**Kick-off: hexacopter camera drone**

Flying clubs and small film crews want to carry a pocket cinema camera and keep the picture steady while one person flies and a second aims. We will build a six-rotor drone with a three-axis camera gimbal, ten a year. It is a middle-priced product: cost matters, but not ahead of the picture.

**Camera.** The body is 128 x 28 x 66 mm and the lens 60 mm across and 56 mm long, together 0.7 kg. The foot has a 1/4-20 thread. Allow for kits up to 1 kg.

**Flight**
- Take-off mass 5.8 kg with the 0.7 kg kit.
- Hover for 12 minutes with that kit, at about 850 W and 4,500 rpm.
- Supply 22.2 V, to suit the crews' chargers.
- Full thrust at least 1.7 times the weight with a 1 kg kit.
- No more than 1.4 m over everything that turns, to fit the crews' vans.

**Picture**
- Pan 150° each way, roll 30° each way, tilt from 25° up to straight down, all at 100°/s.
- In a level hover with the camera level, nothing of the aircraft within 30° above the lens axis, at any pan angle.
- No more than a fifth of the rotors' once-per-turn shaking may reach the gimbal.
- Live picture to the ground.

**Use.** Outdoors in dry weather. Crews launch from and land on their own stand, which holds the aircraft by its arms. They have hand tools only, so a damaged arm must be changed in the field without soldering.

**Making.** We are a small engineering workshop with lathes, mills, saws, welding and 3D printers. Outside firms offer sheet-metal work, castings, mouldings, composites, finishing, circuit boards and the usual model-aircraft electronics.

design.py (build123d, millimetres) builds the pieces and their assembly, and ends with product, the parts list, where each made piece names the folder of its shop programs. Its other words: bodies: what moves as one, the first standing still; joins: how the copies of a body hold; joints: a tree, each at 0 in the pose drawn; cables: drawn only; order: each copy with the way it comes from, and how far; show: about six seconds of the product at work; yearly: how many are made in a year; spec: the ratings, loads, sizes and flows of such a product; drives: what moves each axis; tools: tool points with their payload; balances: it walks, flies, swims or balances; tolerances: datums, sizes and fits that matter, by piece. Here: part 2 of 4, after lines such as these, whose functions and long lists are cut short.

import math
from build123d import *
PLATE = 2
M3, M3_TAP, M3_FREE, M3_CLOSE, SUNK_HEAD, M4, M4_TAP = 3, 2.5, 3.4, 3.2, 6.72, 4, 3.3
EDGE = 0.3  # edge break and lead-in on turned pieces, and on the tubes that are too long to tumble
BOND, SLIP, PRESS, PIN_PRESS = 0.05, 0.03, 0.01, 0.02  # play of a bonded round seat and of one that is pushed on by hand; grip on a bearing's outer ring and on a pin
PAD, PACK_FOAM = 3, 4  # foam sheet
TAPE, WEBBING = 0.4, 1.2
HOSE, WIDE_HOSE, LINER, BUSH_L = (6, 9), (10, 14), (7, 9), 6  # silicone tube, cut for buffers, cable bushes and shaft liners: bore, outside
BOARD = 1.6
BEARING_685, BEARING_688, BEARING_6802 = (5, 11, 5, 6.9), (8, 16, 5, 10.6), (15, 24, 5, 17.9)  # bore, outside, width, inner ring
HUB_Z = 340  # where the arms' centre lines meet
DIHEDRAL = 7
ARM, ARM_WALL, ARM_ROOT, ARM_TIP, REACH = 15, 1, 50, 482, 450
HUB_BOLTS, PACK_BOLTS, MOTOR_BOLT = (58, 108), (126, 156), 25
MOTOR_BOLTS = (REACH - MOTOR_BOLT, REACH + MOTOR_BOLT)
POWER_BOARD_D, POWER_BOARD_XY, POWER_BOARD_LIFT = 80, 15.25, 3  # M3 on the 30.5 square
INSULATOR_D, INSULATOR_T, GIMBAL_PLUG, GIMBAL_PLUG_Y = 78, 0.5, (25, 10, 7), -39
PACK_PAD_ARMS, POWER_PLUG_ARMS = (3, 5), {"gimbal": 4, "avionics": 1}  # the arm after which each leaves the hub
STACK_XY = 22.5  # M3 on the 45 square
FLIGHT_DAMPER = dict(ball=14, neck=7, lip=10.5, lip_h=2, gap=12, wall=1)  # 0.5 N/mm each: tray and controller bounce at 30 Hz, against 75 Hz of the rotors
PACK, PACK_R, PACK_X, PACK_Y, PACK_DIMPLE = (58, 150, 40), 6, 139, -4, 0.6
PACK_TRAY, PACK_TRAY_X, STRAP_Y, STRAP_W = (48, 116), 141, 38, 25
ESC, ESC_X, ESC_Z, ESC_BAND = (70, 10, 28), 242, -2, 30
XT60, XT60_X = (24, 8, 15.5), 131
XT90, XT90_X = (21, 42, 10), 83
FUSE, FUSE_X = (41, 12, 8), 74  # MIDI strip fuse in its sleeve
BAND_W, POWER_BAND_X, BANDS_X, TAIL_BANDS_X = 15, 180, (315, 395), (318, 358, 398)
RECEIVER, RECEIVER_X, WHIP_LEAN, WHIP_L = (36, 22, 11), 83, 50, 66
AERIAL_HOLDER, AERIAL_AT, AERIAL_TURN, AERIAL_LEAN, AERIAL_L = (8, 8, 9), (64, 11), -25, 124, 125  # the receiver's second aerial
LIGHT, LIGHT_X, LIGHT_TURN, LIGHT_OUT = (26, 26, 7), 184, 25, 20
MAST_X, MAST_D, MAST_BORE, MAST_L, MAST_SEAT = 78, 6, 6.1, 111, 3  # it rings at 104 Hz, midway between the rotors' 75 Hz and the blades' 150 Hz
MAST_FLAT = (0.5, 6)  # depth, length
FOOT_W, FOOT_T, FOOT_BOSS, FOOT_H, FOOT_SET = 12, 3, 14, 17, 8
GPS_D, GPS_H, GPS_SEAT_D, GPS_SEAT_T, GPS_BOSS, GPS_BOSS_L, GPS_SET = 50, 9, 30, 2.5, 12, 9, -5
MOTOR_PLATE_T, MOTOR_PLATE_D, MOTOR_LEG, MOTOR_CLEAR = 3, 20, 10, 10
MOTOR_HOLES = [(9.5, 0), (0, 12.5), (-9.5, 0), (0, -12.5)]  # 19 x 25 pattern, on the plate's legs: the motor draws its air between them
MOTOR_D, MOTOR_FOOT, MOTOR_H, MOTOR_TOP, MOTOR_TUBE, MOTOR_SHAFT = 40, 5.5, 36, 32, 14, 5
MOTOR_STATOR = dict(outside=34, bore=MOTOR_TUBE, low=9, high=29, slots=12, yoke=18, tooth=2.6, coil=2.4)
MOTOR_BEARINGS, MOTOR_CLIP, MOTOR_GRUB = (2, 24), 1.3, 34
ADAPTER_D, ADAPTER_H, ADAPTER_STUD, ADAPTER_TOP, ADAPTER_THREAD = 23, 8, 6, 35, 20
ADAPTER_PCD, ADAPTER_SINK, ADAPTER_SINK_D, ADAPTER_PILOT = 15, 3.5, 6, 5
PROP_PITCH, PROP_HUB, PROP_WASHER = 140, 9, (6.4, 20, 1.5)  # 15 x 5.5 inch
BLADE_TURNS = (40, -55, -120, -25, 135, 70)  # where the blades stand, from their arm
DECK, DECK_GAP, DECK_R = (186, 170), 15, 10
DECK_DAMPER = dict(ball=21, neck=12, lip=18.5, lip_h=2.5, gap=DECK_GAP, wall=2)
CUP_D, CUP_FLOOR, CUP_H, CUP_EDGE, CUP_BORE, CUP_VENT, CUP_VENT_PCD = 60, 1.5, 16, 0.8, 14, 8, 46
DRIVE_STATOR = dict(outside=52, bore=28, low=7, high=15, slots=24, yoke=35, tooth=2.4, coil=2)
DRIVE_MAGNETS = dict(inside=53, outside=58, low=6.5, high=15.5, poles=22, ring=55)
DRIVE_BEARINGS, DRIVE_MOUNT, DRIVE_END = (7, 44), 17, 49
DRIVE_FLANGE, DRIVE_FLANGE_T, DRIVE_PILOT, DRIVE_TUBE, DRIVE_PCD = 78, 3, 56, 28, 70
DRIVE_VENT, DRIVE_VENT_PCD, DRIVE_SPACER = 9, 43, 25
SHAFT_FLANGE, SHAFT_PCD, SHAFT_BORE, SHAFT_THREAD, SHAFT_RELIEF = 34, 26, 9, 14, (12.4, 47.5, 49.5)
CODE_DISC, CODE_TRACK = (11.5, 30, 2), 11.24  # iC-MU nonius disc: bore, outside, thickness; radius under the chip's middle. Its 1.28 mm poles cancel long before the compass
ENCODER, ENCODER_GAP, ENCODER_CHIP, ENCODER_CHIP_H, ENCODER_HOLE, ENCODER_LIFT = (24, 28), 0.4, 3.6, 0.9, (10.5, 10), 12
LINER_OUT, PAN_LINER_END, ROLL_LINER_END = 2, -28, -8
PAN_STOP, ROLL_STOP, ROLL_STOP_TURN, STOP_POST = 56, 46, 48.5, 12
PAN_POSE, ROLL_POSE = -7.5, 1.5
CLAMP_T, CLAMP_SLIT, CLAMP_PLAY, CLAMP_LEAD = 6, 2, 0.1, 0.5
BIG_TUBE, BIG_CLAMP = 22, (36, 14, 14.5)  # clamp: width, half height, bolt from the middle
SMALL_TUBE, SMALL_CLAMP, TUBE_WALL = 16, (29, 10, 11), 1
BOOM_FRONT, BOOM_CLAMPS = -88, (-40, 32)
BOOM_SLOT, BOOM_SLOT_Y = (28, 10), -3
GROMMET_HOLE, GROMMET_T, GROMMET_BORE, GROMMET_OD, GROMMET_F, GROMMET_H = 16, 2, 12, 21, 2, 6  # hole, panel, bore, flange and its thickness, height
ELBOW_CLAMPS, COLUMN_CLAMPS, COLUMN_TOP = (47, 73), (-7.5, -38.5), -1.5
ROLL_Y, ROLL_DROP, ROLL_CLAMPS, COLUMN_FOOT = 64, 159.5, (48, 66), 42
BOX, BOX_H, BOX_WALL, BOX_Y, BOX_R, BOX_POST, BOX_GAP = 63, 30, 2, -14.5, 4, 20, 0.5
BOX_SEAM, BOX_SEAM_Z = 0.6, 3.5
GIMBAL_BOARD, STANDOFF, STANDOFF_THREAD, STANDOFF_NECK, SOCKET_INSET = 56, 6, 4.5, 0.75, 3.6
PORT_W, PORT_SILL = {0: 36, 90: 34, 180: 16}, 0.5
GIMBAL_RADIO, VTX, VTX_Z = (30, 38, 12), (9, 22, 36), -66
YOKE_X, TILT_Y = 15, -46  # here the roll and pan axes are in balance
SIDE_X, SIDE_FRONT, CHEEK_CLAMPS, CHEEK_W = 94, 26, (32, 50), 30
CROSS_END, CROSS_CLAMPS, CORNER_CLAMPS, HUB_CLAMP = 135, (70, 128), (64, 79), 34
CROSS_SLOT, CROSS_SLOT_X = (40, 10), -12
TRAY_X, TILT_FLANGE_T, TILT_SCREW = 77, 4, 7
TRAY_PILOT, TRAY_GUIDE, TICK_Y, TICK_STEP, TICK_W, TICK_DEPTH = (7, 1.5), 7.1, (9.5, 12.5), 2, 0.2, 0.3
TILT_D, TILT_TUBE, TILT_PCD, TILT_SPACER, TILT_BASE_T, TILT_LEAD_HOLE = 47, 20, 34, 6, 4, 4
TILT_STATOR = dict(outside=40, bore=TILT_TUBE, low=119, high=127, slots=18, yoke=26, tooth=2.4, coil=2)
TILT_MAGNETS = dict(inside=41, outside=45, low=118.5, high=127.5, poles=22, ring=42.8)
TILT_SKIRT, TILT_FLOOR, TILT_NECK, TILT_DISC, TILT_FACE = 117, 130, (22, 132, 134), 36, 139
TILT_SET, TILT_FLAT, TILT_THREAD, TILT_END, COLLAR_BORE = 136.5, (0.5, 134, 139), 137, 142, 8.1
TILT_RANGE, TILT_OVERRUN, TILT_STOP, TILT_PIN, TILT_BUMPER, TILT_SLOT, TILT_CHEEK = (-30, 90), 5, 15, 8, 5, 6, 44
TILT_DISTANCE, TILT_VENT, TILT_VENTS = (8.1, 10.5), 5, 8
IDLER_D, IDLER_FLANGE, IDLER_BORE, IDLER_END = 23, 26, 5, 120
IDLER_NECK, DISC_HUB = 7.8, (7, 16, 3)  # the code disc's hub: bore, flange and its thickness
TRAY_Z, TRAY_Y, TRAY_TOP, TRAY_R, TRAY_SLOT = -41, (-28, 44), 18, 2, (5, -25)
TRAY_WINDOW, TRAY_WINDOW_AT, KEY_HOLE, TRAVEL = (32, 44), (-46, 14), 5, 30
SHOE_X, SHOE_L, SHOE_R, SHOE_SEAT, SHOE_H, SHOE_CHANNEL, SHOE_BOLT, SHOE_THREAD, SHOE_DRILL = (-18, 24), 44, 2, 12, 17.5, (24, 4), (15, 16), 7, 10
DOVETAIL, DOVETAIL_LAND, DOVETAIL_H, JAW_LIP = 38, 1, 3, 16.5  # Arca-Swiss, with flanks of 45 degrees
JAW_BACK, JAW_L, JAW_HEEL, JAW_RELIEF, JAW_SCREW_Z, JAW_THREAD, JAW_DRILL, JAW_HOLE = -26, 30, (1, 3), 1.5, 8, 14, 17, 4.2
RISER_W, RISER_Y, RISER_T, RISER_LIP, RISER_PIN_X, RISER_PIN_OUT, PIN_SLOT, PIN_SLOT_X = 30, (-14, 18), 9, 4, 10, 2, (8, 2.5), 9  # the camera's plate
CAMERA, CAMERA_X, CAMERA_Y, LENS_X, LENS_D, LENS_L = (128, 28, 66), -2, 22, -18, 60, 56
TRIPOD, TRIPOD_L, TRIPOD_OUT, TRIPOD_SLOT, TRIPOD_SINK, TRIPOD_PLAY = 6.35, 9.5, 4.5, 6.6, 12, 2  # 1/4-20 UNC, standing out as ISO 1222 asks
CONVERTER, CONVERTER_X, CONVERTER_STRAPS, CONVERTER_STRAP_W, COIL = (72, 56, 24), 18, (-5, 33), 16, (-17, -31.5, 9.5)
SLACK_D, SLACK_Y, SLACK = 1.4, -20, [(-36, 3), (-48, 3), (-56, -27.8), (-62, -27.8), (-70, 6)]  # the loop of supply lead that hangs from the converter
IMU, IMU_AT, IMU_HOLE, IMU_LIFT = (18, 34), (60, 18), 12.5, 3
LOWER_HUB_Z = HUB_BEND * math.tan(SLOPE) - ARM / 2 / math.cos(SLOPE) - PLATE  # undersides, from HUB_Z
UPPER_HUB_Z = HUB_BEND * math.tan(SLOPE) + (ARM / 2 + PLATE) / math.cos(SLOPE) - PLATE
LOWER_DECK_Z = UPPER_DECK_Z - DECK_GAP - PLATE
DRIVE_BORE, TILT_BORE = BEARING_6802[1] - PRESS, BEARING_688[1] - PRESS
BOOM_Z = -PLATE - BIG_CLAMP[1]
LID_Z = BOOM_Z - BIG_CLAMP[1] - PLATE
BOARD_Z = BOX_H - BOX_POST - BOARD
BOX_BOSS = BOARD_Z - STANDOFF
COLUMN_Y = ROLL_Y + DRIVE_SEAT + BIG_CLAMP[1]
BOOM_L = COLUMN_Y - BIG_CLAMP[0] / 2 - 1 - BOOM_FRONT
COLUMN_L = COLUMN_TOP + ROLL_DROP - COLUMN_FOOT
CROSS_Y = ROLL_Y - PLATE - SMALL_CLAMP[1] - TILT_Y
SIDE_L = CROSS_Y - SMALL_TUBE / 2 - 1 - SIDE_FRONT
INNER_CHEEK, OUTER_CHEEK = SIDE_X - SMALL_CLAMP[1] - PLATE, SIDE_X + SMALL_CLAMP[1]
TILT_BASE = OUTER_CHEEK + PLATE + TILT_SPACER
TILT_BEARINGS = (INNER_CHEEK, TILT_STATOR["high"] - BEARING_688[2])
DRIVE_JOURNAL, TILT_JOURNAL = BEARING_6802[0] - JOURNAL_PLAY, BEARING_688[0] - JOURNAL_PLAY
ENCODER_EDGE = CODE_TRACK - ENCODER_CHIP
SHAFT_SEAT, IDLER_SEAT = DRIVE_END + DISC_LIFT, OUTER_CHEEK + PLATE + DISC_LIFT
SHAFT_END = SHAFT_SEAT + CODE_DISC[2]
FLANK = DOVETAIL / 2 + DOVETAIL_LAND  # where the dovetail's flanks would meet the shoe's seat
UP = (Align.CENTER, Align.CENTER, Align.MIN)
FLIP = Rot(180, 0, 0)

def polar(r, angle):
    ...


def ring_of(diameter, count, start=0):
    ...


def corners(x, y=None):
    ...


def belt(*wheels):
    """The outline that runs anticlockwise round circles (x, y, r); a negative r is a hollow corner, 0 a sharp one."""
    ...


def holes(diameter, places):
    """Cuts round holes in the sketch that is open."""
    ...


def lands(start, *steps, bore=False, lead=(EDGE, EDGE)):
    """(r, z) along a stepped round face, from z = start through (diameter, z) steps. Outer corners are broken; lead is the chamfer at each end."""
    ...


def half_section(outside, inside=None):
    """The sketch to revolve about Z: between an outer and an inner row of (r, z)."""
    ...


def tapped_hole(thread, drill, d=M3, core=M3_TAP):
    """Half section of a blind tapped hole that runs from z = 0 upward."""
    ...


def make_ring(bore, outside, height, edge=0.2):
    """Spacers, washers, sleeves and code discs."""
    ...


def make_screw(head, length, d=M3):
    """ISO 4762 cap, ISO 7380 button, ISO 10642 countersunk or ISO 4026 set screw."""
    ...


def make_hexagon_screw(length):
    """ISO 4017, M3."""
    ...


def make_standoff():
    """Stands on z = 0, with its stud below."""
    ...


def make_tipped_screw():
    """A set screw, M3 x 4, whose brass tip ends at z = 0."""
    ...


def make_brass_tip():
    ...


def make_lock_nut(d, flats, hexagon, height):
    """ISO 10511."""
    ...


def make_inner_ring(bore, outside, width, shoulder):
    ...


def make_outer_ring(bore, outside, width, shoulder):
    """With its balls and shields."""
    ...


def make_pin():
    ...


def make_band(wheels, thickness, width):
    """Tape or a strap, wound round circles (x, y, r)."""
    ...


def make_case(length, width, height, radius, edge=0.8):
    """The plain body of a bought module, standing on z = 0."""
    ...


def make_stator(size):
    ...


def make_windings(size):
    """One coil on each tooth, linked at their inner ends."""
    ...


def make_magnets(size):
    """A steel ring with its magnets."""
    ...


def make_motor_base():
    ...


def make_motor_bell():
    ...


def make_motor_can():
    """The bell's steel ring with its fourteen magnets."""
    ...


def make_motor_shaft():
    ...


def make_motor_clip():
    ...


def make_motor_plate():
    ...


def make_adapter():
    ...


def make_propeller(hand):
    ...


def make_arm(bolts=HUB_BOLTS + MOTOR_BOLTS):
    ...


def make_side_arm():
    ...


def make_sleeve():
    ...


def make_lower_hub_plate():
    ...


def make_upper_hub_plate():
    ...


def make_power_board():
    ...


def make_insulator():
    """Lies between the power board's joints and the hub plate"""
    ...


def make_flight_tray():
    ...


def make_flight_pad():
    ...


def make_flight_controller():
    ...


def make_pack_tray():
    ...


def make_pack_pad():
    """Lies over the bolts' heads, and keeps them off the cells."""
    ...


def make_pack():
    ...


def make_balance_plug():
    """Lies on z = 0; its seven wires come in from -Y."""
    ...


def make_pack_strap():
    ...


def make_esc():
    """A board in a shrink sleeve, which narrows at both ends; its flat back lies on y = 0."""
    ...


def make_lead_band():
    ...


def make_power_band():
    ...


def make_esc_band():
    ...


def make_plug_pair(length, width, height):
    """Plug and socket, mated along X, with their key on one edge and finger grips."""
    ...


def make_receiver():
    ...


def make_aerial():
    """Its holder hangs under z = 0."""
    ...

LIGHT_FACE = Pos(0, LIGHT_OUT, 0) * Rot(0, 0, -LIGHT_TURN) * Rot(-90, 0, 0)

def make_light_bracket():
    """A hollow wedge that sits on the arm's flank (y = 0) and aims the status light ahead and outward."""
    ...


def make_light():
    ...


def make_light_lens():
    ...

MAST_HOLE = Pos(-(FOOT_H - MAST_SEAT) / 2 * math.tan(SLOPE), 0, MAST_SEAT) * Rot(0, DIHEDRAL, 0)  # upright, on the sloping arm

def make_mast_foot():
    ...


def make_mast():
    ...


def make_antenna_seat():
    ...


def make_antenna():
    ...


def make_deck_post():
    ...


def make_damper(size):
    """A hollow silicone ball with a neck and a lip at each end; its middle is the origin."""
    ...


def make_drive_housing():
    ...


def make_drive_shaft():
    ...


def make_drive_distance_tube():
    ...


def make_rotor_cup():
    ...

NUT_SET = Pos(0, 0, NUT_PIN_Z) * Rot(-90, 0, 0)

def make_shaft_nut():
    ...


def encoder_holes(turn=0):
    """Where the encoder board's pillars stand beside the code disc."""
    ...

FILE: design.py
def make_encoder_board():
    """The sensor sits at the edge x = 0; the board is fitted face down, with that edge over the code disc."""
    with BuildPart() as board:
        with BuildSketch():
            RectangleRounded(*ENCODER, 2, align=(Align.MIN, Align.CENTER))
            holes(M3_CLOSE, [(ENCODER_HOLE[0], y) for y in (ENCODER_HOLE[1], -ENCODER_HOLE[1])])
        extrude(amount=BOARD)
    return board.part


def make_sensor_plate():
    with BuildPart() as plate:
        with BuildSketch():
            add(belt(*[(x, y, 4.5) for x, y in ring_of(DRIVE_PCD, 4)]))
            holes(DRIVE_TUBE + 0.2, [(0, 0)])
            holes(M3_FREE, ring_of(DRIVE_PCD, 4) + encoder_holes())
        extrude(amount=PLATE)
    return plate.part


# ================================================================ tubes, clamps and the pan link
def make_clamp(tube, size):
    """The tube runs along Y and the bolts along Z; the one at +X draws the slit shut."""
    width, height, bolt = size
    with BuildPart() as clamp:
        with BuildSketch(Plane.XZ):
            Rectangle(width, 2 * height)
            Circle((tube + CLAMP_PLAY) / 2, mode=Mode.SUBTRACT)
        extrude(amount=CLAMP_T / 2, both=True)
        chamfer(clamp.edges().filter_by(GeomType.CIRCLE), CLAMP_LEAD)
        Box(width, CLAMP_T, CLAMP_SLIT, align=(Align.MIN, Align.CENTER, Align.CENTER), mode=Mode.SUBTRACT)
        with Locations((bolt, 0), (-bolt, 0)):
            Cylinder(M3_CLOSE / 2, 2 * height, mode=Mode.SUBTRACT)
    return clamp.part


def make_large_clamp():
    return make_clamp(BIG_TUBE, BIG_CLAMP)


def make_small_clamp():
    return make_clamp(SMALL_TUBE, SMALL_CLAMP)


def clamp_holes(size, places):
    return [(x, y) for y in places for x in (size[2], -size[2])]


def make_tube(diameter, start, end):
    """Along Y."""
    with BuildPart() as tube:
        with BuildSketch(Plane.XZ.offset(-end)):
            Circle(diameter / 2)
            Circle(diameter / 2 - TUBE_WALL, mode=Mode.SUBTRACT)
        extrude(amount=end - start)
    return tube.part


def slot_rims(tube):
    """The edges of the slots in a tube's outer face."""
    return [edge for wire in tube.faces().sort_by(SortBy.AREA)[-1].inner_wires() for edge in wire.edges()]


def make_boom():
    with BuildPart() as boom:
        add(make_tube(BIG_TUBE, BOOM_FRONT, BOOM_FRONT + BOOM_L))
        chamfer(boom.edges().filter_by(GeomType.CIRCLE), EDGE)
        with BuildSketch():
            with Locations((0, BOOM_SLOT_Y)):
                SlotOverall(*BOOM_SLOT, rotation=90)  # the pan shaft's liner passes to the box wherever the boom is set for balance
        extrude(amount=BIG_TUBE, both=True, mode=Mode.SUBTRACT)
        chamfer(slot_rims(boom), EDGE)
    return boom.part


def make_column():
    return make_tube(BIG_TUBE, 0, COLUMN_L)


def make_cross_tube():
    with BuildPart() as tube:
        add(make_tube(SMALL_TUBE, -CROSS_END, CROSS_END))
        chamfer(tube.edges().filter_by(GeomType.CIRCLE), EDGE)
        with BuildSketch():
            with Locations((0, CROSS_SLOT_X)):
                SlotOverall(*CROSS_SLOT, rotation=90)  # takes the roll shaft's liner wherever the yoke is set for balance
        extrude(amount=SMALL_TUBE, mode=Mode.SUBTRACT)
        chamfer(slot_rims(tube), EDGE)
    return tube.part


def make_side_tube():
    return make_tube(SMALL_TUBE, 0, SIDE_L)


def make_pan_plate():
    x, (front, rear) = BIG_CLAMP[2], BOOM_CLAMPS
    with BuildPart() as plate:
        with BuildSketch():
            add(belt((0, -PAN_STOP, 5), (x, front, 4.5), (0, 0, 24), (x, rear, 4.5), (-x, rear, 4.5), (0, 0, 24), (-x, front, 4.5)))
            holes(CUP_BORE + 0.2, [(0, 0)])
            holes(M3_FREE, clamp_holes(BIG_CLAMP, BOOM_CLAMPS) + ring_of(SHAFT_PCD, 4, 45) + [(0, -PAN_STOP)])
        extrude(amount=PLATE)
    return plate.part


BOX_SCREWS = [(x, BOX_Y + y) for x, y in corners(STACK_XY)]


def make_box_lid():
    a, x, rear = BOX / 2 - BOX_R, BIG_CLAMP[2], BOOM_CLAMPS[1]
    with BuildPart() as lid:
        with BuildSketch():
            add(belt((-a, BOX_Y - a, BOX_R), (a, BOX_Y - a, BOX_R), (a, BOX_Y + a, BOX_R), (x, rear, 4.5), (-x, rear, 4.5), (-a, BOX_Y + a, BOX_R)))
            holes(GROMMET_HOLE, [(0, 0)])
            holes(M3_FREE, clamp_holes(BIG_CLAMP, BOOM_CLAMPS) + BOX_SCREWS)
        extrude(amount=PLATE)
    return lid.part


def make_box():
    with BuildPart() as box:
        with BuildSketch():
            RectangleRounded(BOX, BOX, BOX_R)
        extrude(amount=BOX_H - BOX_GAP)  # the rim stays clear of the lid, so that the floor seats on the standoffs
        fillet(box.edges().group_by(Axis.Z)[0], 1.5)
        with BuildSketch(Plane.XY.offset(BOX_WALL)):
            RectangleRounded(BOX - 2 * BOX_WALL, BOX - 2 * BOX_WALL, BOX_R - BOX_WALL)
        extrude(amount=BOX_H, mode=Mode.SUBTRACT)
        with Locations(*corners(STACK_XY)):
            Cylinder(3.6, BOX_BOSS, align=UP)
            Cylinder(M3_FREE / 2, BOX_BOSS, align=UP, mode=Mode.SUBTRACT)
        with BuildSketch(Plane.XY.offset(BOX_SEAM_Z)):
            Rectangle(BOX + 2, BOX + 2)
            RectangleRounded(BOX - 2 * BOX_SEAM, BOX - 2 * BOX_SEAM, BOX_R - BOX_SEAM, mode=Mode.SUBTRACT)
        extrude(amount=BOX_SEAM, mode=Mode.SUBTRACT)
        for side, width in PORT_W.items():  # open to the rim: a finger reaches the plugs, and the box comes off with them in place
            with BuildSketch(Plane(polar(BOX / 2, side), x_dir=polar(1, side + 90), z_dir=polar(1, side))):
                with Locations((0, BOARD_Z + BOARD - PORT_SILL)):
                    RectangleRounded(width, BOX_H, 2, align=(Align.CENTER, Align.MIN))
            extrude(amount=-BOX_WALL, mode=Mode.SUBTRACT)
    return box.part


def make_gimbal_board():
    with BuildPart() as board:
        with BuildSketch():
            RectangleRounded(GIMBAL_BOARD, GIMBAL_BOARD, 3)
            holes(M3_CLOSE, corners(STACK_XY))
        extrude(amount=BOARD)
    return board.part


def make_elbow_plate():
    """Sketched with X rearward and Y up."""
    s, (front, _), (top, low) = BIG_CLAMP[2], ELBOW_CLAMPS, COLUMN_CLAMPS
    with BuildPart() as plate:
        with BuildSketch():
            add(belt((front, BOOM_Z + s, 4.5), (front, BOOM_Z - s, 4.5), (COLUMN_Y - s, low, 4.5), (COLUMN_Y + s, low, 4.5), (COLUMN_Y + s, BOOM_Z + s, 4.5)))
            holes(M3_FREE, [(y, BOOM_Z + z) for z, y in clamp_holes(BIG_CLAMP, ELBOW_CLAMPS)] + [(COLUMN_Y + y, z) for y, z in clamp_holes(BIG_CLAMP, COLUMN_CLAMPS)])
            holes(14, [(sum(ELBOW_CLAMPS) / 2, BOOM_Z), (COLUMN_Y, (top + low) / 2)])
        extrude(amount=PLATE)
    return plate.part


ROLL_BUFFERS = [polar(ROLL_STOP, 90 + s * ROLL_STOP_TURN) for s in (-1, 1)]


def make_front_cheek():
    x, top, r = BIG_CLAMP[2], ROLL_CLAMPS[1], DRIVE_FLANGE / 2 + 1
    with BuildPart() as cheek:
        with BuildSketch():
            add(belt((0, 0, r), (*ROLL_BUFFERS[0], 5), (x, top, 4.5), (-x, top, 4.5), (*ROLL_BUFFERS[1], 5)))
            holes(DRIVE_PILOT + 0.2, [(0, 0)])
            holes(M3_FREE, ring_of(DRIVE_PCD, 4) + ROLL_BUFFERS + clamp_holes(BIG_CLAMP, ROLL_CLAMPS))
        extrude(amount=PLATE)
    return cheek.part


def make_rear_cheek():
    x, top, r = BIG_CLAMP[2], ROLL_CLAMPS[1], DRIVE_PCD / 2
    with BuildPart() as cheek:
        with BuildSketch():
            add(belt((0, -r, 4.5), (r, 0, 4.5), (x, top, 4.5), (-x, top, 4.5), (-r, 0, 4.5)))
            holes(DRIVE_TUBE + 0.2, [(0, 0)])
            holes(M3_FREE, ring_of(DRIVE_PCD, 4) + encoder_holes(180) + clamp_holes(BIG_CLAMP, ROLL_CLAMPS))
        extrude(amount=PLATE)
    return cheek.part


def make_transmitter():
    """Lies along Z, with its cooling fins and aerial socket toward +X."""
    thick, width, length = VTX
    with BuildPart() as transmitter:
        Box(*VTX, align=(Align.MIN, Align.CENTER, Align.CENTER))
        with Locations((thick, 0, 5)):
            with GridLocations(1, 3.6, 1, 5):
                Box(3, 1.6, length - 14, mode=Mode.SUBTRACT)
        with Locations(Pos(thick, 0, 5 - length / 2) * Rot(0, 90, 0)):
            Cylinder(3.2, 4, align=UP)
    return transmitter.part


def make_cloverleaf():
    """A stem that leaves its plug along +Z, and three wire lobes."""
    head = Pos(-20, 0, 45) * Rot(0, -30, 0)
    with BuildPart() as aerial:
        with BuildLine() as stem:
            Spline((0, 0, 0), head.position, tangents=((0, 0, 1), Plane(head).z_dir))
        with BuildSketch():
            Circle(1.3)
        sweep(path=stem.line)
        Cylinder(3.5, 6, align=UP)
        with Locations(head):
            Cylinder(2.2, 8)
            with PolarLocations(8.6, 3):
                with Locations(Rot(45, 0, 0)):
                    Torus(7.6, 0.5)
    return aerial.part


# ================================================================ yoke and tilt drive
def make_roll_plate():
    x, y = HUB_CLAMP, SMALL_CLAMP[2]
    with BuildPart() as plate:
        with BuildSketch():
            add(belt((x, -y, 4.5), (x, y, 4.5), (20, 28, -10), (0, ROLL_STOP, 5), (-20, 28, -10), (-x, y, 4.5), (-x, -y, 4.5), (0, 0, 19)))
            holes(CUP_BORE + 0.2, [(0, 0)])
            holes(M3_FREE, corners(x, y) + ring_of(SHAFT_PCD, 4, 45) + [(0, ROLL_STOP)])
        extrude(amount=PLATE)
    return plate.part


def make_corner_plate():
    """The right-hand ones; turned over, they fit the left."""
    s, (inner, outer), front = SMALL_CLAMP[2], CROSS_CLAMPS, CORNER_CLAMPS[0]
    with BuildPart() as plate:
        with BuildSketch():
            add(belt((SIDE_X - s, front, 4), (SIDE_X + s, front, 4), (outer, CROSS_Y - s, 4), (outer, CROSS_Y + s, 4), (inner, CROSS_Y + s, 4), (inner, CROSS_Y - s, 4)))
            holes(M3_FREE, [(SIDE_X + x, y) for x, y in clamp_holes(SMALL_CLAMP, CORNER_CLAMPS)] + [(x, CROSS_Y + y) for y, x in clamp_holes(SMALL_CLAMP, CROSS_CLAMPS)])
            with Locations(((inner + outer) / 2, CROSS_Y)):
                SlotOverall(outer - inner - 16, 16, mode=Mode.SUBTRACT)
        extrude(amount=PLATE)
    return plate.part


def cheek_outline(end):
    """Sketched with Y rearward along the side tube; end is the diameter round the tilt axis."""
    x, rear = CHEEK_W / 2 - 4, CHEEK_CLAMPS[1]
    with BuildSketch() as cheek:
        add(belt((0, 0, end / 2), (x, rear, 4), (-x, rear, 4)))
        holes(TILT_TUBE + 0.2, [(0, 0)])
        holes(M3_FREE, clamp_holes(SMALL_CLAMP, CHEEK_CLAMPS))
    return cheek.sketch


def make_motor_cheek():
    with BuildPart() as cheek:
        with BuildSketch():
            add(cheek_outline(TILT_CHEEK))
            holes(M3_FREE, ring_of(TILT_PCD, 4, 45))
        extrude(amount=PLATE)
    return cheek.part


def make_stop_cheek():
    spare = TILT_OVERRUN - math.degrees((TILT_SLOT - TILT_BUMPER) / 2 / TILT_STOP)
    with BuildPart() as cheek:
        with BuildSketch():
            add(cheek_outline(TILT_CHEEK))
            with BuildLine(mode=Mode.PRIVATE):
                sweep_of_pin = CenterArc((0, 0), TILT_STOP, -90 - TILT_RANGE[1] - spare, TILT_RANGE[1] - TILT_RANGE[0] + 2 * spare)
            SlotArc(sweep_of_pin, TILT_SLOT, mode=Mode.SUBTRACT)
        extrude(amount=PLATE)
    return cheek.part


def make_idler_cheek():
    with BuildPart() as cheek:
        with BuildSketch():
            add(cheek_outline(CHEEK_W))
            holes(M3_FREE, encoder_holes(90))
        extrude(amount=PLATE)
    return cheek.part


TILT_HOUSING_OUTSIDE = lands(INNER_CHEEK, (TILT_TUBE, TILT_BASE), (TILT_D, TILT_BASE + TILT_BASE_T), (TILT_TUBE + 3, TILT_STATOR["low"]), (TILT_TUBE - BOND, TILT_STATOR["high"]))
TILT_HOUSING_INSIDE = lands(INNER_CHEEK, (TILT_BORE, INNER_CHEEK + BEARING_688[2]), (BEARING_688[1] - 2, TILT_BEARINGS[1]), (TILT_BORE, TILT_STATOR["high"]), bore=True)


def make_tilt_housing():
    with BuildPart() as housing:
        revolve(half_section(TILT_HOUSING_OUTSIDE, TILT_HOUSING_INSIDE), Axis.Z)
        with BuildSketch(Plane.XY.offset(TILT_BASE)):
            with Locations(*ring_of(TILT_PCD, 4, 45)):
                Circle(M3 / 2)
            with Locations(*ring_of(TILT_PCD, 4)):
                Circle(TILT_LEAD_HOLE / 2)
        extrude(amount=TILT_BASE_T, mode=Mode.SUBTRACT)
    return housing.part


TILT_SHAFT_OUTSIDE = lands(TRAY_X - TRAY_PILOT[1], (TRAY_PILOT[0], TRAY_X), (TILT_DISC, TRAY_X + TILT_FLANGE_T), (BEARING_688[3] - 0.2, INNER_CHEEK), (TILT_JOURNAL, TILT_STATOR["high"]),
                           (BEARING_688[0] - SLIP, TILT_END), lead=(EDGE, 0.5))


def make_tilt_shaft():
    depth, start, end = TILT_FLAT
    with BuildPart() as shaft:
        revolve(half_section(TILT_SHAFT_OUTSIDE), Axis.Z)
        with Locations(*[(x, y, TRAY_X) for x, y in corners(TILT_SCREW)]):
            Cylinder(M3 / 2, TILT_FLANGE_T, align=UP, mode=Mode.SUBTRACT)
        with Locations((0, -TILT_STOP, TRAY_X)):
            Cylinder((M3 - PIN_PRESS) / 2, TILT_FLANGE_T, align=UP, mode=Mode.SUBTRACT)  # for the stop pin
        with Locations((BEARING_688[0] / 2 - depth, 0, start)):
            Box(2, BEARING_688[0], end - start, align=(Align.MIN, Align.CENTER, Align.MIN), mode=Mode.SUBTRACT)
    return shaft.part


TILT_ROTOR_OUTSIDE = lands(TILT_SKIRT, (TILT_D, TILT_NECK[1]), TILT_NECK[::2], (TILT_DISC, TILT_FACE), lead=(0.2, EDGE))
TILT_ROTOR_INSIDE = lands(TILT_SKIRT, (TILT_MAGNETS["outside"] + BOND, TILT_MAGNETS["high"]), (TILT_MAGNETS["outside"] - 2, TILT_FLOOR), (BEARING_688[0], TILT_FACE), bore=True, lead=(0.2, EDGE))


def make_tilt_rotor():
    with BuildPart() as rotor:
        revolve(half_section(TILT_ROTOR_OUTSIDE, TILT_ROTOR_INSIDE), Axis.Z)
        with Locations(Pos(0, 0, TILT_SET) * Rot(0, 90, 0)):
            Cylinder(M3 / 2, TILT_DISC, align=UP, mode=Mode.SUBTRACT)
        with Locations(*[(x, y, TILT_FLOOR) for x, y in ring_of(TILT_PCD, TILT_VENTS)]):
            Cylinder(TILT_VENT / 2, TILT_NECK[1] - TILT_FLOOR, align=UP, mode=Mode.SUBTRACT)  # cooling air
    return rotor.part


TILT_COLLAR_OUTSIDE = lands(TILT_STATOR["high"], (BEARING_688[3], TILT_FLOOR), lead=(0, 0.2))
TILT_COLLAR_INSIDE = lands(TILT_STATOR["high"], (COLLAR_BORE, TILT_FLOOR), bore=True, lead=(0, 0))


def make_tilt_collar():
    with BuildPart() as collar:
        revolve(half_section(TILT_COLLAR_OUTSIDE, TILT_COLLAR_INSIDE), Axis.Z)
    return collar.part


IDLER_OUTSIDE = lands(INNER_CHEEK, (TILT_TUBE, INNER_CHEEK + PLATE), (IDLER_D, OUTER_CHEEK), (TILT_TUBE, OUTER_CHEEK + PLATE))
IDLER_INSIDE = lands(INNER_CHEEK, (TILT_BORE, INNER_CHEEK + BEARING_688[2]), (BEARING_688[1] - 2, OUTER_CHEEK + PLATE), bore=True)


def make_idler_housing():
    with BuildPart() as housing:
        revolve(half_section(IDLER_OUTSIDE, IDLER_INSIDE), Axis.Z)
    return housing.part


STUB_OUTSIDE = lands(TRAY_X - TRAY_PILOT[1], (TRAY_PILOT[0], TRAY_X), (IDLER_FLANGE, TRAY_X + TILT_FLANGE_T), (BEARING_688[3] - 0.2, INNER_CHEEK), (BEARING_688[0], INNER_CHEEK + BEARING_688[2] + 1),
                     (IDLER_NECK, IDLER_SEAT - DISC_HUB[2]), (DISC_HUB[0] - BOND, IDLER_END))
STUB_INSIDE = lands(TRAY_X - TRAY_PILOT[1], (IDLER_BORE, IDLER_END), bore=True)


def make_idler_shaft():
    with BuildPart() as shaft:
        revolve(half_section(STUB_OUTSIDE, STUB_INSIDE), Axis.Z)
        with Locations(*[(x, y, TRAY_X) for x, y in corners(TILT_SCREW)]):
            Cylinder(M3 / 2, TILT_FLANGE_T, align=UP, mode=Mode.SUBTRACT)
    return shaft.part


DISC_HUB_OUTSIDE = lands(-DISC_HUB[2], (DISC_HUB[1], 0), (CODE_DISC[0] - BOND, CODE_DISC[2]))
DISC_HUB_INSIDE = lands(-DISC_HUB[2], (DISC_HUB[0], CODE_DISC[2]), bore=True, lead=(0.1, 0))


def make_disc_hub():
    with BuildPart() as hub:
        revolve(half_section(DISC_HUB_OUTSIDE, DISC_HUB_INSIDE), Axis.Z)
    return hub.part


# ================================================================ camera tray
TRAY_FLAT = TRAY_X - PLATE - TRAY_R  # where its bends begin
SHOE_SCREWS = [(CAMERA_X + x, CAMERA_Y + y) for x, y in corners(*SHOE_BOLT)]
IMU_SCREWS = [(IMU_AT[0], IMU_AT[1] + y) for y in (IMU_HOLE, -IMU_HOLE)]


def tray_floor():
    with BuildSketch() as floor:
        with Locations((0, sum(TRAY_Y) / 2)):
            Rectangle(2 * TRAY_FLAT, TRAY_Y[1] - TRAY_Y[0])
        with Locations(TRAY_WINDOW_AT):
            RectangleRounded(*TRAY_WINDOW, 6, mode=Mode.SUBTRACT)
        holes(M3_FREE, SHOE_SCREWS + IMU_SCREWS)
    return floor.sketch


def tray_side():
    """Sketched with X rearward and Y up, about the tilt axis."""
    (front, rear), low, (up, down) = TRAY_Y, TRAY_Z + TRAY_R, TRAY_SLOT
    with BuildSketch() as side:
        add(belt((front, low, 0), (rear, low, 0), (rear - 6, low + 7, 6), (TILT_SCREW, TRAY_TOP - 6, 6), (-TILT_SCREW, TRAY_TOP - 6, 6), (front + 6, low + 7, 6)))
        with Locations((0, (up + down) / 2)):
            SlotCenterToCenter(up - down, TRAY_GUIDE, rotation=90, mode=Mode.SUBTRACT)  # guides the shaft's pilot
            with Locations((TILT_SCREW, 0), (-TILT_SCREW, 0)):
                SlotCenterToCenter(up - down + 2 * TILT_SCREW, M3_FREE, rotation=90, mode=Mode.SUBTRACT)  # upright balance
        holes(KEY_HOLE, [(CAMERA_Y, TRAY_Z + JAW_SCREW_Z)])  # a straight key reaches the jaw's screw
    return side.sketch


TICKS = range(TRAY_SLOT[1] + TILT_SCREW, TRAY_SLOT[0] + TILT_SCREW + 1, TICK_STEP)  # read at the upper screws, so that both sides are set alike


def make_tray():
    with BuildPart() as tray:
        extrude(Pos(0, 0, TRAY_Z) * tray_floor(), PLATE, dir=(0, 0, -1))
        for s in (1, -1):
            with BuildSketch(Plane.YZ.offset(s * TRAY_FLAT)):
                with Locations((sum(TRAY_Y) / 2, TRAY_Z - PLATE / 2)):
                    Rectangle(TRAY_Y[1] - TRAY_Y[0], PLATE)
            revolve(axis=Axis((s * TRAY_FLAT, 0, TRAY_Z + TRAY_R), (0, -s, 0)), revolution_arc=90)
            extrude(Plane.YZ.offset(s * TRAY_X) * tray_side(), PLATE, dir=(-s, 0, 0))
        with Locations(*[(s * (TRAY_X - PLATE), sum(TICK_Y) / 2, z) for s in (1, -1) for z in TICKS]):
            Box(2 * TICK_DEPTH, TICK_Y[1] - TICK_Y[0], TICK_W, mode=Mode.SUBTRACT)
    return tray.part


JAW_TIP = SHOE_SEAT + FLANK - JAW_LIP  # the height at which a jaw's flank ends


def make_shoe():
    """The quick release's body, with its fixed jaw on the right. Stands on z = 0, under the camera screw."""
    left, right = SHOE_X
    with BuildPart() as shoe:
        with BuildSketch():
            with Locations(((left + right) / 2, 0)):
                RectangleRounded(right - left, SHOE_L, SHOE_R)
        extrude(amount=SHOE_H)
        with BuildSketch(Plane.XZ):
            Polygon((left, SHOE_SEAT), (FLANK, SHOE_SEAT), (JAW_LIP, JAW_TIP), (JAW_LIP, SHOE_H), (left, SHOE_H), align=None)
            Rectangle(*SHOE_CHANNEL, align=(Align.CENTER, Align.MIN))  # the coil's strap runs through
        extrude(amount=SHOE_L / 2, both=True, mode=Mode.SUBTRACT)
        with BuildSketch(Plane.XY.offset(SHOE_SEAT)):
            with Locations((PIN_SLOT_X, 0)):
                SlotOverall(TRAVEL + M3, PIN_SLOT[0], rotation=90)  # the plate's pin ends its travel, and keeps it in when the jaw is slack
        extrude(amount=-PIN_SLOT[1], mode=Mode.SUBTRACT)
        with Locations(*corners(*SHOE_BOLT)):
            add(revolve(tapped_hole(SHOE_THREAD, SHOE_DRILL), Axis.Z, mode=Mode.PRIVATE), mode=Mode.SUBTRACT)
        with Locations(Pos(left, 0, JAW_SCREW_Z) * Rot(0, 90, 0)):
            add(revolve(tapped_hole(JAW_THREAD, JAW_DRILL, M4, M4_TAP), Axis.Z, mode=Mode.PRIVATE), mode=Mode.SUBTRACT)
    return shoe.part


def make_shoe_jaw():
    """Rocks on its heel against the shoe, so that half of its screw's pull presses on the dovetail."""
    heel, (low, high), relief = SHOE_X[0], JAW_HEEL, SHOE_X[0] - JAW_RELIEF
    with BuildPart() as jaw:
        with BuildSketch(Plane.XZ):
            Polygon((JAW_BACK, low), (heel, low), (heel, high), (relief, high), (relief, SHOE_SEAT + FLANK + relief), (-JAW_LIP, JAW_TIP), (-JAW_LIP, SHOE_H), (JAW_BACK, SHOE_H), align=None)
        extrude(amount=JAW_L / 2, both=True)
        with Locations(Pos(JAW_BACK, 0, JAW_SCREW_Z) * Rot(0, 90, 0)):
            Cylinder(JAW_HOLE / 2, -JAW_BACK, align=UP, mode=Mode.SUBTRACT)
    return jaw.part


RISER_SINK = RISER_T + TRIPOD_OUT - TRIPOD_L


def make_camera_plate():
    """Stays on the camera, whose back bears on its lip and so can't turn; it slides fore and aft in the shoe for balance."""
    (front, rear), ledge = RISER_Y, DOVETAIL_LAND + DOVETAIL_H
    flank = [(DOVETAIL / 2, 0), (DOVETAIL / 2, DOVETAIL_LAND), (FLANK - ledge, ledge), (RISER_W / 2, ledge), (RISER_W / 2, RISER_T)]
    with BuildPart() as plate:
        with BuildSketch(Plane.XZ.offset(-rear)):
            Polygon(*flank, *[(-x, z) for x, z in reversed(flank)], align=None)
        extrude(amount=rear - front)
        with Locations((0, rear, RISER_T)):
            Box(RISER_W, rear - CAMERA[1] / 2, RISER_LIP, align=(Align.CENTER, Align.MAX, Align.MIN))
        for width, depth in ((TRIPOD_SINK, RISER_SINK), (TRIPOD_SLOT, RISER_T)):
            with BuildSketch():
                SlotCenterToCenter(TRIPOD_PLAY, width, rotation=90)
            extrude(amount=depth, mode=Mode.SUBTRACT)
        with Locations((RISER_PIN_X, 0, 0)):
            Cylinder((M3 - PIN_PRESS) / 2, RISER_T, align=UP, mode=Mode.SUBTRACT)
    return plate.part


def make_camera():
    """The tripod socket is the origin, and the lens looks along -Y."""
    width, depth, height = CAMERA
    with BuildPart() as camera:
        Box(*CAMERA, align=UP)
        fillet(camera.edges().filter_by(Axis.Y), 8)
        fillet(camera.edges().filter_by(Plane.XZ), 2)
        with BuildSketch(Plane.XZ.offset(depth / 2 - 1)):
            with Locations((width / 2 - 21, height / 2 - 2)):
                RectangleRounded(38, height - 8, 9)
        with BuildSketch(Plane.XZ.offset(depth / 2 + 11)):
            with Locations((width / 2 - 19, height / 2 - 5)):
                RectangleRounded(26, height - 18, 9)
        loft()  # the grip
        fillet(camera.faces().sort_by(Axis.Y)[0].edges(), 4)
        with Locations(Pos(LENS_X, -depth / 2, height / 2) * Rot(90, 0, 0)):
            Cylinder(29, 4, align=UP)  # Micro Four Thirds mount
        with Locations((-14, depth / 2, height / 2)):
            Box(78, 1.2, 48, mode=Mode.SUBTRACT)  # screen
        with Locations(*[Pos(width / 2 - 18, depth / 2, z) * Rot(90, 0, 0) for z in (14, 27, 40, 53)], *[(x, 0, height) for x in (22, 34, 48)]):
            Cylinder(3.5, 1.6)  # buttons
        Cylinder(TRIPOD / 2, 6.5, align=UP, mode=Mode.SUBTRACT)
    return camera.part


LENS_WELL = (14, LENS_L - 9)


def make_lens():
    r, (glass, floor) = LENS_D / 2, LENS_WELL
    barrel = [(26, 0), (26, 6), (r - 3, 8), (r - 3, 11), (r - 2, 11), (r - 2, 26), (r - 3, 26), (r - 3, 29), (r - 1.5, 29), (r - 1.5, 39), (r - 2.5, 39), (r - 2.5, 41), (r, 44), (r, LENS_L - 0.8), (r - 0.8, LENS_L)]
    well = [(0, 0), (0, floor), (glass, floor), (glass, floor + 2), (glass + 3, floor + 3), (glass + 6, floor + 3), (glass + 6, floor + 5), (r - 7, floor + 6), (r - 7, floor + 7), (r - 2.5, floor + 7), (r - 2.5, LENS_L)]
    with BuildPart() as lens:
        revolve(half_section(barrel, well), Axis.Z)
        with BuildSketch(Plane.XY.offset(13)):
            with PolarLocations(r - 2, 36):
                Rectangle(1, 1.6)  # the zoom ring's ribs
        extrude(amount=11, mode=Mode.SUBTRACT)
    return lens.part


def make_lens_glass():
    r, floor = LENS_WELL
    with BuildPart() as glass:
        with BuildSketch(Plane.XZ):
            with BuildLine():
                Polyline((0, floor + 6), (0, floor), (r, floor), (r, floor + 2))
                TangentArc((0, floor + 6), (r, floor + 2), tangent=(1, 0))
            make_face()
        revolve(axis=Axis.Z)
    return glass.part


def make_converter_pad():
    with BuildPart() as pad:
        with BuildSketch():
            RectangleRounded(CONVERTER[0] - 4, CONVERTER[1] - 4, 3)
            holes(9, [(x - CONVERTER_X, y) for x, y in SHOE_SCREWS[2:]])  # for the heads of the shoe's screws
        extrude(amount=PAD)
    return pad.part


def make_converter():
    length, width, height = CONVERTER
    with BuildPart() as converter:
        add(make_case(*CONVERTER, 3))
        with Locations((-11, -width / 2, height - 8)):
            Box(8, 6, 3.5, mode=Mode.SUBTRACT)  # USB socket
        with Locations((1, -width / 2, height - 9)):
            Box(6, 4, 2.5, mode=Mode.SUBTRACT)  # PAL / NTSC switch
    return converter.part


def make_converter_strap(coil=False):
    """Sketched with X rearward and Y up; one of the two also binds the coiled lead."""
    front, rear, low = -CONVERTER[1] / 2, CONVERTER[1] / 2, TRAY_Z - PLATE - PAD - CONVERTER[2]
    under_shoe = (CAMERA_Y - SHOE_L / 2 + 0.5, TRAY_Z + SHOE_CHANNEL[1] + 1, -2 - WEBBING)
    wheels = [(front, low, 0), (rear, low, 0), (TRAY_Y[1], TRAY_Z - PLATE, 0), (TRAY_Y[1], TRAY_Z, 0), *[under_shoe, COIL] * coil, (front, TRAY_Z, 0)]
    return make_band(wheels, WEBBING, CONVERTER_STRAP_W)


def make_plug(width, thick, length):
    """A moulded plug with its strain relief, along Z."""
    with BuildPart() as plug:
        with BuildSketch():
            RectangleRounded(width, thick, thick * 0.45 if width == thick else 2.5)
        extrude(amount=length * 0.72)
        Cylinder(thick * 0.36, length, align=UP)
    return plug.part


def make_slack():
    with BuildPart() as lead:
        with BuildLine(Plane.XZ.offset(-SLACK_Y)) as path:
            FilletPolyline(*SLACK, radius=3.5)
        with BuildSketch(Plane(path.line @ 0, z_dir=path.line % 0)):
            Circle(SLACK_D / 2)
        sweep()
    return lead.part


def make_imu_board():
    with BuildPart() as board:
        with BuildSketch():
            RectangleRounded(*IMU, 2)
            holes(M3_CLOSE, [(0, IMU_HOLE), (0, -IMU_HOLE)])
        extrude(amount=BOARD)
    return board.part

def make_transmitter_band():
    thick, width, _ = VTX
    return make_band([(0, 0, BIG_TUBE / 2), (BIG_TUBE / 2 + thick, -width / 2, 0), (BIG_TUBE / 2 + thick, width / 2, 0)], TAPE, BAND_W)


# ================================================================ where everything stands
def at(place, points, z=0, turn=Pos()):
    return [place * Pos(x, y, z) * turn for x, y in points]


def along(arms, xs, z=0, turn=Pos()):
    return [arm * Pos(x, 0, z) * turn for arm in arms for x in xs]


ACROSS = Plane.YZ.location
HUB = Pos(0, 0, HUB_Z)
ARMS = [HUB * Rot(0, 0, 60 * k) * Rot(0, -DIHEDRAL, 0) for k in range(6)]  # right, right rear, left rear, left, left front, right front
SIDES, TAILS, MAST_ARM, LEFT, FRONTS = (0, 3), (1, 2), 1, 3, (4, 5)
SIDE_ARMS, TAIL_ARMS = [ARMS[k] for k in SIDES], [ARMS[k] for k in TAILS]
LEAD_ARMS = [arm for k, arm in enumerate(ARMS) if k not in TAILS]
ARM_TOP, PETAL_TOP = ARM / 2, ARM / 2 + PLATE
MOTORS = along(ARMS, [REACH], ARM_TOP + MOTOR_PLATE_T)
ROTORS = [motor * Rot(0, 0, turn) for motor, turn in zip(MOTORS, BLADE_TURNS)]
PROP_Z = MOTOR_H + ADAPTER_H
POWER_BOARD = HUB * Pos(0, 0, LOWER_HUB_Z + PLATE + POWER_BOARD_LIFT)
FLIGHT_DECK = HUB * Pos(0, 0, UPPER_HUB_Z + PLATE + FLIGHT_DAMPER["gap"])
GIMBAL_INLET = HUB * Pos(0, GIMBAL_PLUG_Y, LOWER_HUB_Z) * FLIP
PACKS = [arm * Pos(PACK_X, s * PACK_Y, PETAL_TOP + PACK_FOAM) for arm, s in zip(SIDE_ARMS, (1, -1))]
BALANCE_PLUGS = [PACKS[0] * Pos(10, PACK_DIMPLE - PACK[1] / 2, 26) * Rot(90, 0, 0), PACKS[1] * Pos(PACK[0] / 2, PACK[1] / 2 - 9, 17) * Rot(0, 90, 0) * Rot(0, 0, 180)]
AERIAL = ARMS[FRONTS[0]] * Pos(*AERIAL_AT, -PETAL_TOP)
PACK_PLUGS = [ARMS[k] * Pos(XT90_X, 0, -PETAL_TOP) * Rot(0, 0, 90) * FLIP for k in FRONTS]
FUSES = [ARMS[k] * Pos(FUSE_X, ARM / 2, 0) * Rot(-90, 0, 0) for k in PACK_PAD_ARMS]
MOTOR_FUSES = [arm * Pos(FUSE_X, -ARM / 2, 0) * Rot(90, 0, 0) for arm in ARMS]
BRACKET = ARMS[LEFT] * Pos(LIGHT_X, ARM / 2, 0)
LAMP = BRACKET * LIGHT_FACE
FOOT = ARMS[MAST_ARM] * Pos(MAST_X, 0, PETAL_TOP)
MAST = FOOT * MAST_HOLE
MAST_TOP = MAST * Pos(0, 0, MAST_L)
MAST_SETS = [MAST * Pos(0, 0, FOOT_SET) * Rot(90, 0, 0), MAST_TOP * Pos(0, 0, GPS_SET) * Rot(90, 0, 0)]
DAMPER_Z = LOWER_DECK_Z + PLATE + DECK_GAP / 2

PAN_DRIVE = HUB * Pos(0, 0, LOWER_DECK_Z - DRIVE_MOUNT)
PAN = PAN_DRIVE * Rot(0, 0, PAN_POSE)
ROLL_DRIVE = PAN * Plane((0, ROLL_Y, -ROLL_DROP), x_dir=(-1, 0, 0), z_dir=(0, 1, 0)).location
ROLL = ROLL_DRIVE * Rot(0, 0, ROLL_POSE)
DRIVES, DRIVEN = (PAN_DRIVE, ROLL_DRIVE), (PAN, ROLL)
YOKE = PAN * Pos(0, 0, -ROLL_DROP) * Rot(0, ROLL_POSE, 0) * Pos(YOKE_X, TILT_Y, 0)
TILT, IDLER = YOKE * Rot(0, -90, 0), YOKE * Rot(0, 90, 0)
BOX_FLOOR = PAN * Pos(0, BOX_Y, LID_Z - BOX_H)
TRANSMITTER = PAN * Pos(BIG_TUBE / 2, COLUMN_Y, VTX_Z)
SHOE = YOKE * Pos(CAMERA_X, CAMERA_Y, TRAY_Z)
RISER = SHOE * Pos(0, 0, SHOE_SEAT)
CAMERA_FOOT = RISER * Pos(0, 0, RISER_T)
LENS = CAMERA_FOOT * Pos(LENS_X, -CAMERA[1] / 2 - 4, CAMERA[2] / 2) * Rot(90, 0, 0)
CONVERTER_FOOT = YOKE * Pos(CONVERTER_X, 0, TRAY_Z - PLATE - PAD - CONVERTER[2])
HDMI_PLUG, VIDEO_PLUG = [CONVERTER_FOOT * Pos(s * CONVERTER[0] / 2, -14, CONVERTER[2] / 2) * Rot(0, s * 90, 0) * Rot(0, 0, 90) for s in (-1, 1)]
BUFFERS = at(PAN_DRIVE, [(0, PAN_STOP)], DRIVE_MOUNT) + at(ROLL_DRIVE, ROLL_BUFFERS, DRIVE_MOUNT)
STOP_POSTS = [PAN * Pos(0, -PAN_STOP, 0), ROLL * Pos(0, ROLL_STOP, 0)]
NUT_SCREWS = [drive * Pos(0, 0, DRIVE_END) * NUT_SET * Pos(0, 0, SHAFT_THREAD / 2) for drive in DRIVEN]
ENCODERS = [PAN_DRIVE * Pos(0, 0, DRIVE_END), ROLL_DRIVE * Pos(0, 0, DRIVE_END) * Rot(0, 0, 180), IDLER * Pos(0, 0, OUTER_CHEEK + PLATE) * Rot(0, 0, 90)]
ENCODER_BOARDS = [place * Pos(ENCODER_EDGE, 0, ENCODER_LIFT + BOARD) * FLIP for place in ENCODERS]
ENCODER_PILLARS = [pillar for place in ENCODERS for pillar in at(place, encoder_holes())]
CODE_DISCS = [drive * Pos(0, 0, SHAFT_SEAT) for drive in DRIVEN] + [IDLER * Pos(0, 0, IDLER_SEAT)]
PAN_LINER_L, ROLL_LINER_L = [round(SHAFT_END + LINER_OUT - end) for end in (PAN_LINER_END, ROLL_LINER_END)]

# Tube clamps: the tube runs along each site's Y, and the bolts' heads are on its +Z side.
QUARTER = Rot(0, 0, 90)
BIG_SITES = ([PAN * Pos(0, y, BOOM_Z) * FLIP for y in BOOM_CLAMPS] + [PAN * Pos(0, y, BOOM_Z) * Rot(0, -90, 0) for y in ELBOW_CLAMPS]
             + [PAN * Pos(0, COLUMN_Y, z) * Rot(0, -90, 0) * QUARTER for z in COLUMN_CLAMPS] + [ROLL_DRIVE * Pos(0, y, COLUMN_Y - ROLL_Y) * FLIP for y in ROLL_CLAMPS])
SMALL_SITES = ([side * Pos(0, y, SIDE_X) * FLIP for side in (TILT, IDLER) for y in CHEEK_CLAMPS] + [YOKE * Pos(s * SIDE_X, y, 0) for s in (-1, 1) for y in CORNER_CLAMPS]
               + [YOKE * Pos(s * x, CROSS_Y, 0) * QUARTER for s in (-1, 1) for x in CROSS_CLAMPS] + [ROLL * Pos(s * HUB_CLAMP, 0, -PLATE - SMALL_CLAMP[1]) * FLIP * QUARTER for s in (-1, 1)])
BARE_SITES = (12, 13)  # no plate under these heads


def clamp_bolts(sites, size, turn=Pos(), bare=()):
    return [site * turn * Pos(s * size[2], 0, size[1] + PLATE * (k not in bare)) for k, site in enumerate(sites) for s in (1, -1)]


if __name__ == "__main__":
    button = {length: make_screw("button", length) for length in (6, 8, 12, 25, 30)}
    cap = {length: make_screw("cap", length) for length in (8, 12, 30, 40)}
    sunk_screw, set_screw, nut = make_screw("sunk", 8), make_screw("set", 4), make_lock_nut(M3, 5.5, 2.4, 4)
    nylon, hexagon_screw, standoff, pin = make_ring(M3_CLOSE, 6, POWER_BOARD_LIFT), make_hexagon_screw(6), make_standoff(), make_pin()
    tipped_screw, brass_tip = make_tipped_screw(), make_brass_tip()
    pillar = {length: make_ring(M3, 6, length) for length in (STOP_POST, BOX_POST, DRIVE_SPACER)}
    inner, outer = [{size: make(*size) for size in (BEARING_685, BEARING_688, BEARING_6802)} for make in (make_inner_ring, make_outer_ring)]
    arm, side_arm, sleeve, motor_plate, adapter = make_arm(), make_side_arm(), make_sleeve(), make_motor_plate(), make_adapter()
    base, stator, windings = make_motor_base(), make_stator(MOTOR_STATOR), make_windings(MOTOR_STATOR)
    bell, can, spindle, clip = make_motor_bell(), make_motor_can(), make_motor_shaft(), make_motor_clip()
    left_propeller, right_propeller, washer, prop_nut = make_propeller(1), make_propeller(-1), make_ring(*PROP_WASHER, 0), make_lock_nut(ADAPTER_STUD, 10, 5.2, 7)
    esc, xt60, xt90 = make_esc(), make_plug_pair(XT60[0], XT60[2], XT60[1]), make_plug_pair(XT90[1], XT90[0], XT90[2])
    fuse, balance_plug = make_case(*FUSE, 2), make_balance_plug()
    lead_band, power_band, esc_band = make_lead_band(), make_power_band(), make_esc_band()
    pack, pack_tray, pack_pad, pack_strap = make_pack(), make_pack_tray(), make_pack_pad(), make_pack_strap()
    post, damper, flight_damper = make_deck_post(), make_damper(DECK_DAMPER), make_damper(FLIGHT_DAMPER)
    housing, shaft, cup, shaft_nut, distance = make_drive_housing(), make_drive_shaft(), make_rotor_cup(), make_shaft_nut(), make_drive_distance_tube()
    drive_stator, drive_windings, drive_magnets = make_stator(DRIVE_STATOR), make_windings(DRIVE_STATOR), make_magnets(DRIVE_MAGNETS)
    lead_bush, tube_bush, buffer = make_ring(*HOSE, BUSH_L, 0), make_ring(*WIDE_HOSE, BUSH_L, 0), make_ring(*HOSE, STOP_POST, 0)
    code_disc, encoder_board, tilt_spacer = make_ring(*CODE_DISC, 0.1), make_encoder_board(), make_ring(M3_CLOSE, 6, TILT_SPACER)
    large_clamp, small_clamp, elbow_plate, corner_plate = make_large_clamp(), make_small_clamp(), make_elbow_plate(), make_corner_plate()
    side_tube, idler_cheek = make_side_tube(), make_idler_cheek()
    tilt_bearings = [TILT * Pos(0, 0, z) for z in TILT_BEARINGS] + [IDLER * Pos(0, 0, INNER_CHEEK)]
    assembly = Compound(children=[
        HUB * Pos(0, 0, LOWER_HUB_Z) * make_lower_hub_plate(),  # Lower hub plate-1
        HUB * Pos(0, 0, UPPER_HUB_Z) * make_upper_hub_plate(),  # Upper hub plate-1
        *[place * side_arm for place in SIDE_ARMS],  # Side arm
        *[place * arm for k, place in enumerate(ARMS) if k not in SIDES],  # Arm
        *[place * sleeve for place in along(ARMS, HUB_BOLTS + MOTOR_BOLTS, ARM_WALL - ARM_TOP) + along(SIDE_ARMS, PACK_BOLTS, ARM_WALL - ARM_TOP)],  # Arm sleeve
        *[place * button[25] for place in along(ARMS[:MAST_ARM] + ARMS[MAST_ARM + 1:], HUB_BOLTS, PETAL_TOP)],  # Hub bolt
        *[place * button[30] for place in along([ARMS[MAST_ARM]], HUB_BOLTS, PETAL_TOP + FOOT_T)],  # Mast bolt
        *[place * nut for place in along(ARMS, HUB_BOLTS, -PETAL_TOP, FLIP)],  # Hub nut
        *[place * motor_plate for place in along(ARMS, [REACH], ARM_TOP)],  # Motor plate
        *[place * button[25] for place in along(ARMS, MOTOR_BOLTS, -ARM_TOP, FLIP)],  # Motor plate bolt
        *[place * nut for place in along(ARMS, MOTOR_BOLTS, ARM_TOP + MOTOR_PLATE_T)],  # Motor plate nut
        *[place * sunk_screw for motor in MOTORS for place in at(motor, MOTOR_HOLES, -MOTOR_PLATE_T, FLIP)],  # Motor screw, thread lock
        *[place * base for place in MOTORS],  # Motor base
        *[place * stator for place in MOTORS],  # Motor stator
        *[place * windings for place in MOTORS],  # Motor windings
        *[place * Pos(0, 0, z) * outer[BEARING_685] for place in MOTORS for z in MOTOR_BEARINGS],  # Motor bearing outer ring
        *[place * Pos(0, 0, z) * inner[BEARING_685] for place in ROTORS for z in MOTOR_BEARINGS],  # Motor bearing inner ring
        *[place * bell for place in ROTORS],  # Motor bell
        *[place * can for place in ROTORS],  # Motor magnet can
        *[place * spindle for place in ROTORS],  # Motor shaft
        *[place * Pos(0, 0, MOTOR_CLIP) * clip for place in ROTORS],  # Motor circlip
        *[place * Pos(0, 0, MOTOR_GRUB) * Rot(0, -90, 0) * Pos(0, 0, MOTOR_SHAFT / 2 + 4) * set_screw for place in ROTORS],  # Motor grub screw
        *[place * Pos(0, 0, MOTOR_H) * adapter for place in ROTORS],  # Stud adapter
        *[place * cap[8] for rotor in ROTORS for place in at(rotor, ring_of(ADAPTER_PCD, 3), PROP_Z - ADAPTER_SINK)],  # Adapter screw, thread lock
        *[place * Pos(0, 0, PROP_Z) * left_propeller for place in ROTORS[0::2]],  # Propeller CCW
        *[place * Pos(0, 0, PROP_Z) * right_propeller for place in ROTORS[1::2]],  # Propeller CW
        *[place * Pos(0, 0, PROP_Z + PROP_HUB) * washer for place in ROTORS],  # Stud washer
        *[place * Pos(0, 0, PROP_Z + PROP_HUB + PROP_WASHER[2]) * prop_nut for place in ROTORS],  # Stud nut
        *[place * Pos(ESC_X, -ARM / 2, ESC_Z) * esc for place in ARMS],  # Speed controller
        *[place * Pos(XT60_X, -ARM / 2, -0.6) * Rot(90, 0, 0) * xt60 for place in ARMS],  # Controller plug
        *[place * esc_band for place in along(LEAD_ARMS, [ESC_X], 0, ACROSS)],  # Controller tape
        *[place * esc_band for place in along(TAIL_ARMS, [ESC_X], 0, ACROSS)],  # Tail controller tape
        *[place * lead_band for place in along(LEAD_ARMS, BANDS_X, 0, ACROSS)],  # Lead tape
        *[place * lead_band for place in along(TAIL_ARMS, TAIL_BANDS_X, 0, ACROSS)],  # Tail lead tape
        *[place * power_band for place in along([ARMS[k] for k in (0, *FRONTS)], [POWER_BAND_X], 0, ACROSS)],  # Power tape
        *[place * power_band for place in along(TAIL_ARMS, [POWER_BAND_X], 0, ACROSS)],  # Tail power tape
        POWER_BOARD * Pos(0, 0, -POWER_BOARD_LIFT) * make_insulator(),  # Insulator-1
        POWER_BOARD * make_power_board(),  # Power board-1
        *[place * nylon for place in at(POWER_BOARD, corners(POWER_BOARD_XY), -POWER_BOARD_LIFT)],  # Power board spacer
        *[place * button[12] for place in at(POWER_BOARD, corners(POWER_BOARD_XY), BOARD)],  # Power board screw
        *[place * nut for place in at(HUB, corners(POWER_BOARD_XY), LOWER_HUB_Z, FLIP)],  # Power board nut
        GIMBAL_INLET * make_plug_pair(*GIMBAL_PLUG),  # Gimbal plug-1
        *[place * flight_damper for place in at(FLIGHT_DECK, corners(STACK_XY), -FLIGHT_DAMPER["gap"] / 2)],  # Flight damper
        FLIGHT_DECK * make_flight_tray(),  # Flight tray-1
        FLIGHT_DECK * Pos(0, 0, PLATE) * make_flight_pad(),  # Flight pad-1
        FLIGHT_DECK * Pos(0, 0, PLATE + PAD) * make_flight_controller(),  # Flight controller-1
        ARMS[LEFT] * Pos(RECEIVER_X, 0, PETAL_TOP) * make_receiver(),  # Radio receiver-1
        AERIAL * make_aerial(),  # Second aerial-1
        BRACKET * make_light_bracket(),  # Light bracket-1
        LAMP * make_light(),  # Status light-1
        LAMP * Pos(0, 0, LIGHT[2]) * make_light_lens(),  # Status light lens-1
        FOOT * make_mast_foot(),  # Mast foot-1
        MAST * make_mast(),  # Mast-1
        MAST_TOP * make_antenna_seat(),  # Antenna seat-1
        *[place * Pos(0, 0, MAST_D / 2 - MAST_FLAT[0] + 4) * set_screw for place in MAST_SETS],  # Mast set screw, thread lock
        MAST_TOP * Pos(0, 0, GPS_SEAT_T) * make_antenna(),  # Satellite antenna-1
        *[place * pack_tray for place in along(SIDE_ARMS, [PACK_TRAY_X], ARM_TOP)],  # Pack tray
        *[place * button[25] for place in along(SIDE_ARMS, PACK_BOLTS, PETAL_TOP)],  # Pack tray bolt
        *[place * nut for place in along(SIDE_ARMS, PACK_BOLTS, -ARM_TOP, FLIP)],  # Pack tray nut
        *[place * pack_pad for place in along(SIDE_ARMS, [PACK_TRAY_X], PETAL_TOP)],  # Pack pad
        *[place * pack for place in PACKS],  # Battery pack
        *[place * balance_plug for place in BALANCE_PLUGS],  # Balance plug
        *[place * Pos(PACK_X, s * STRAP_Y, ARM_TOP) * Rot(90, 0, 0) * pack_strap for place in SIDE_ARMS for s in (1, -1)],  # Pack strap
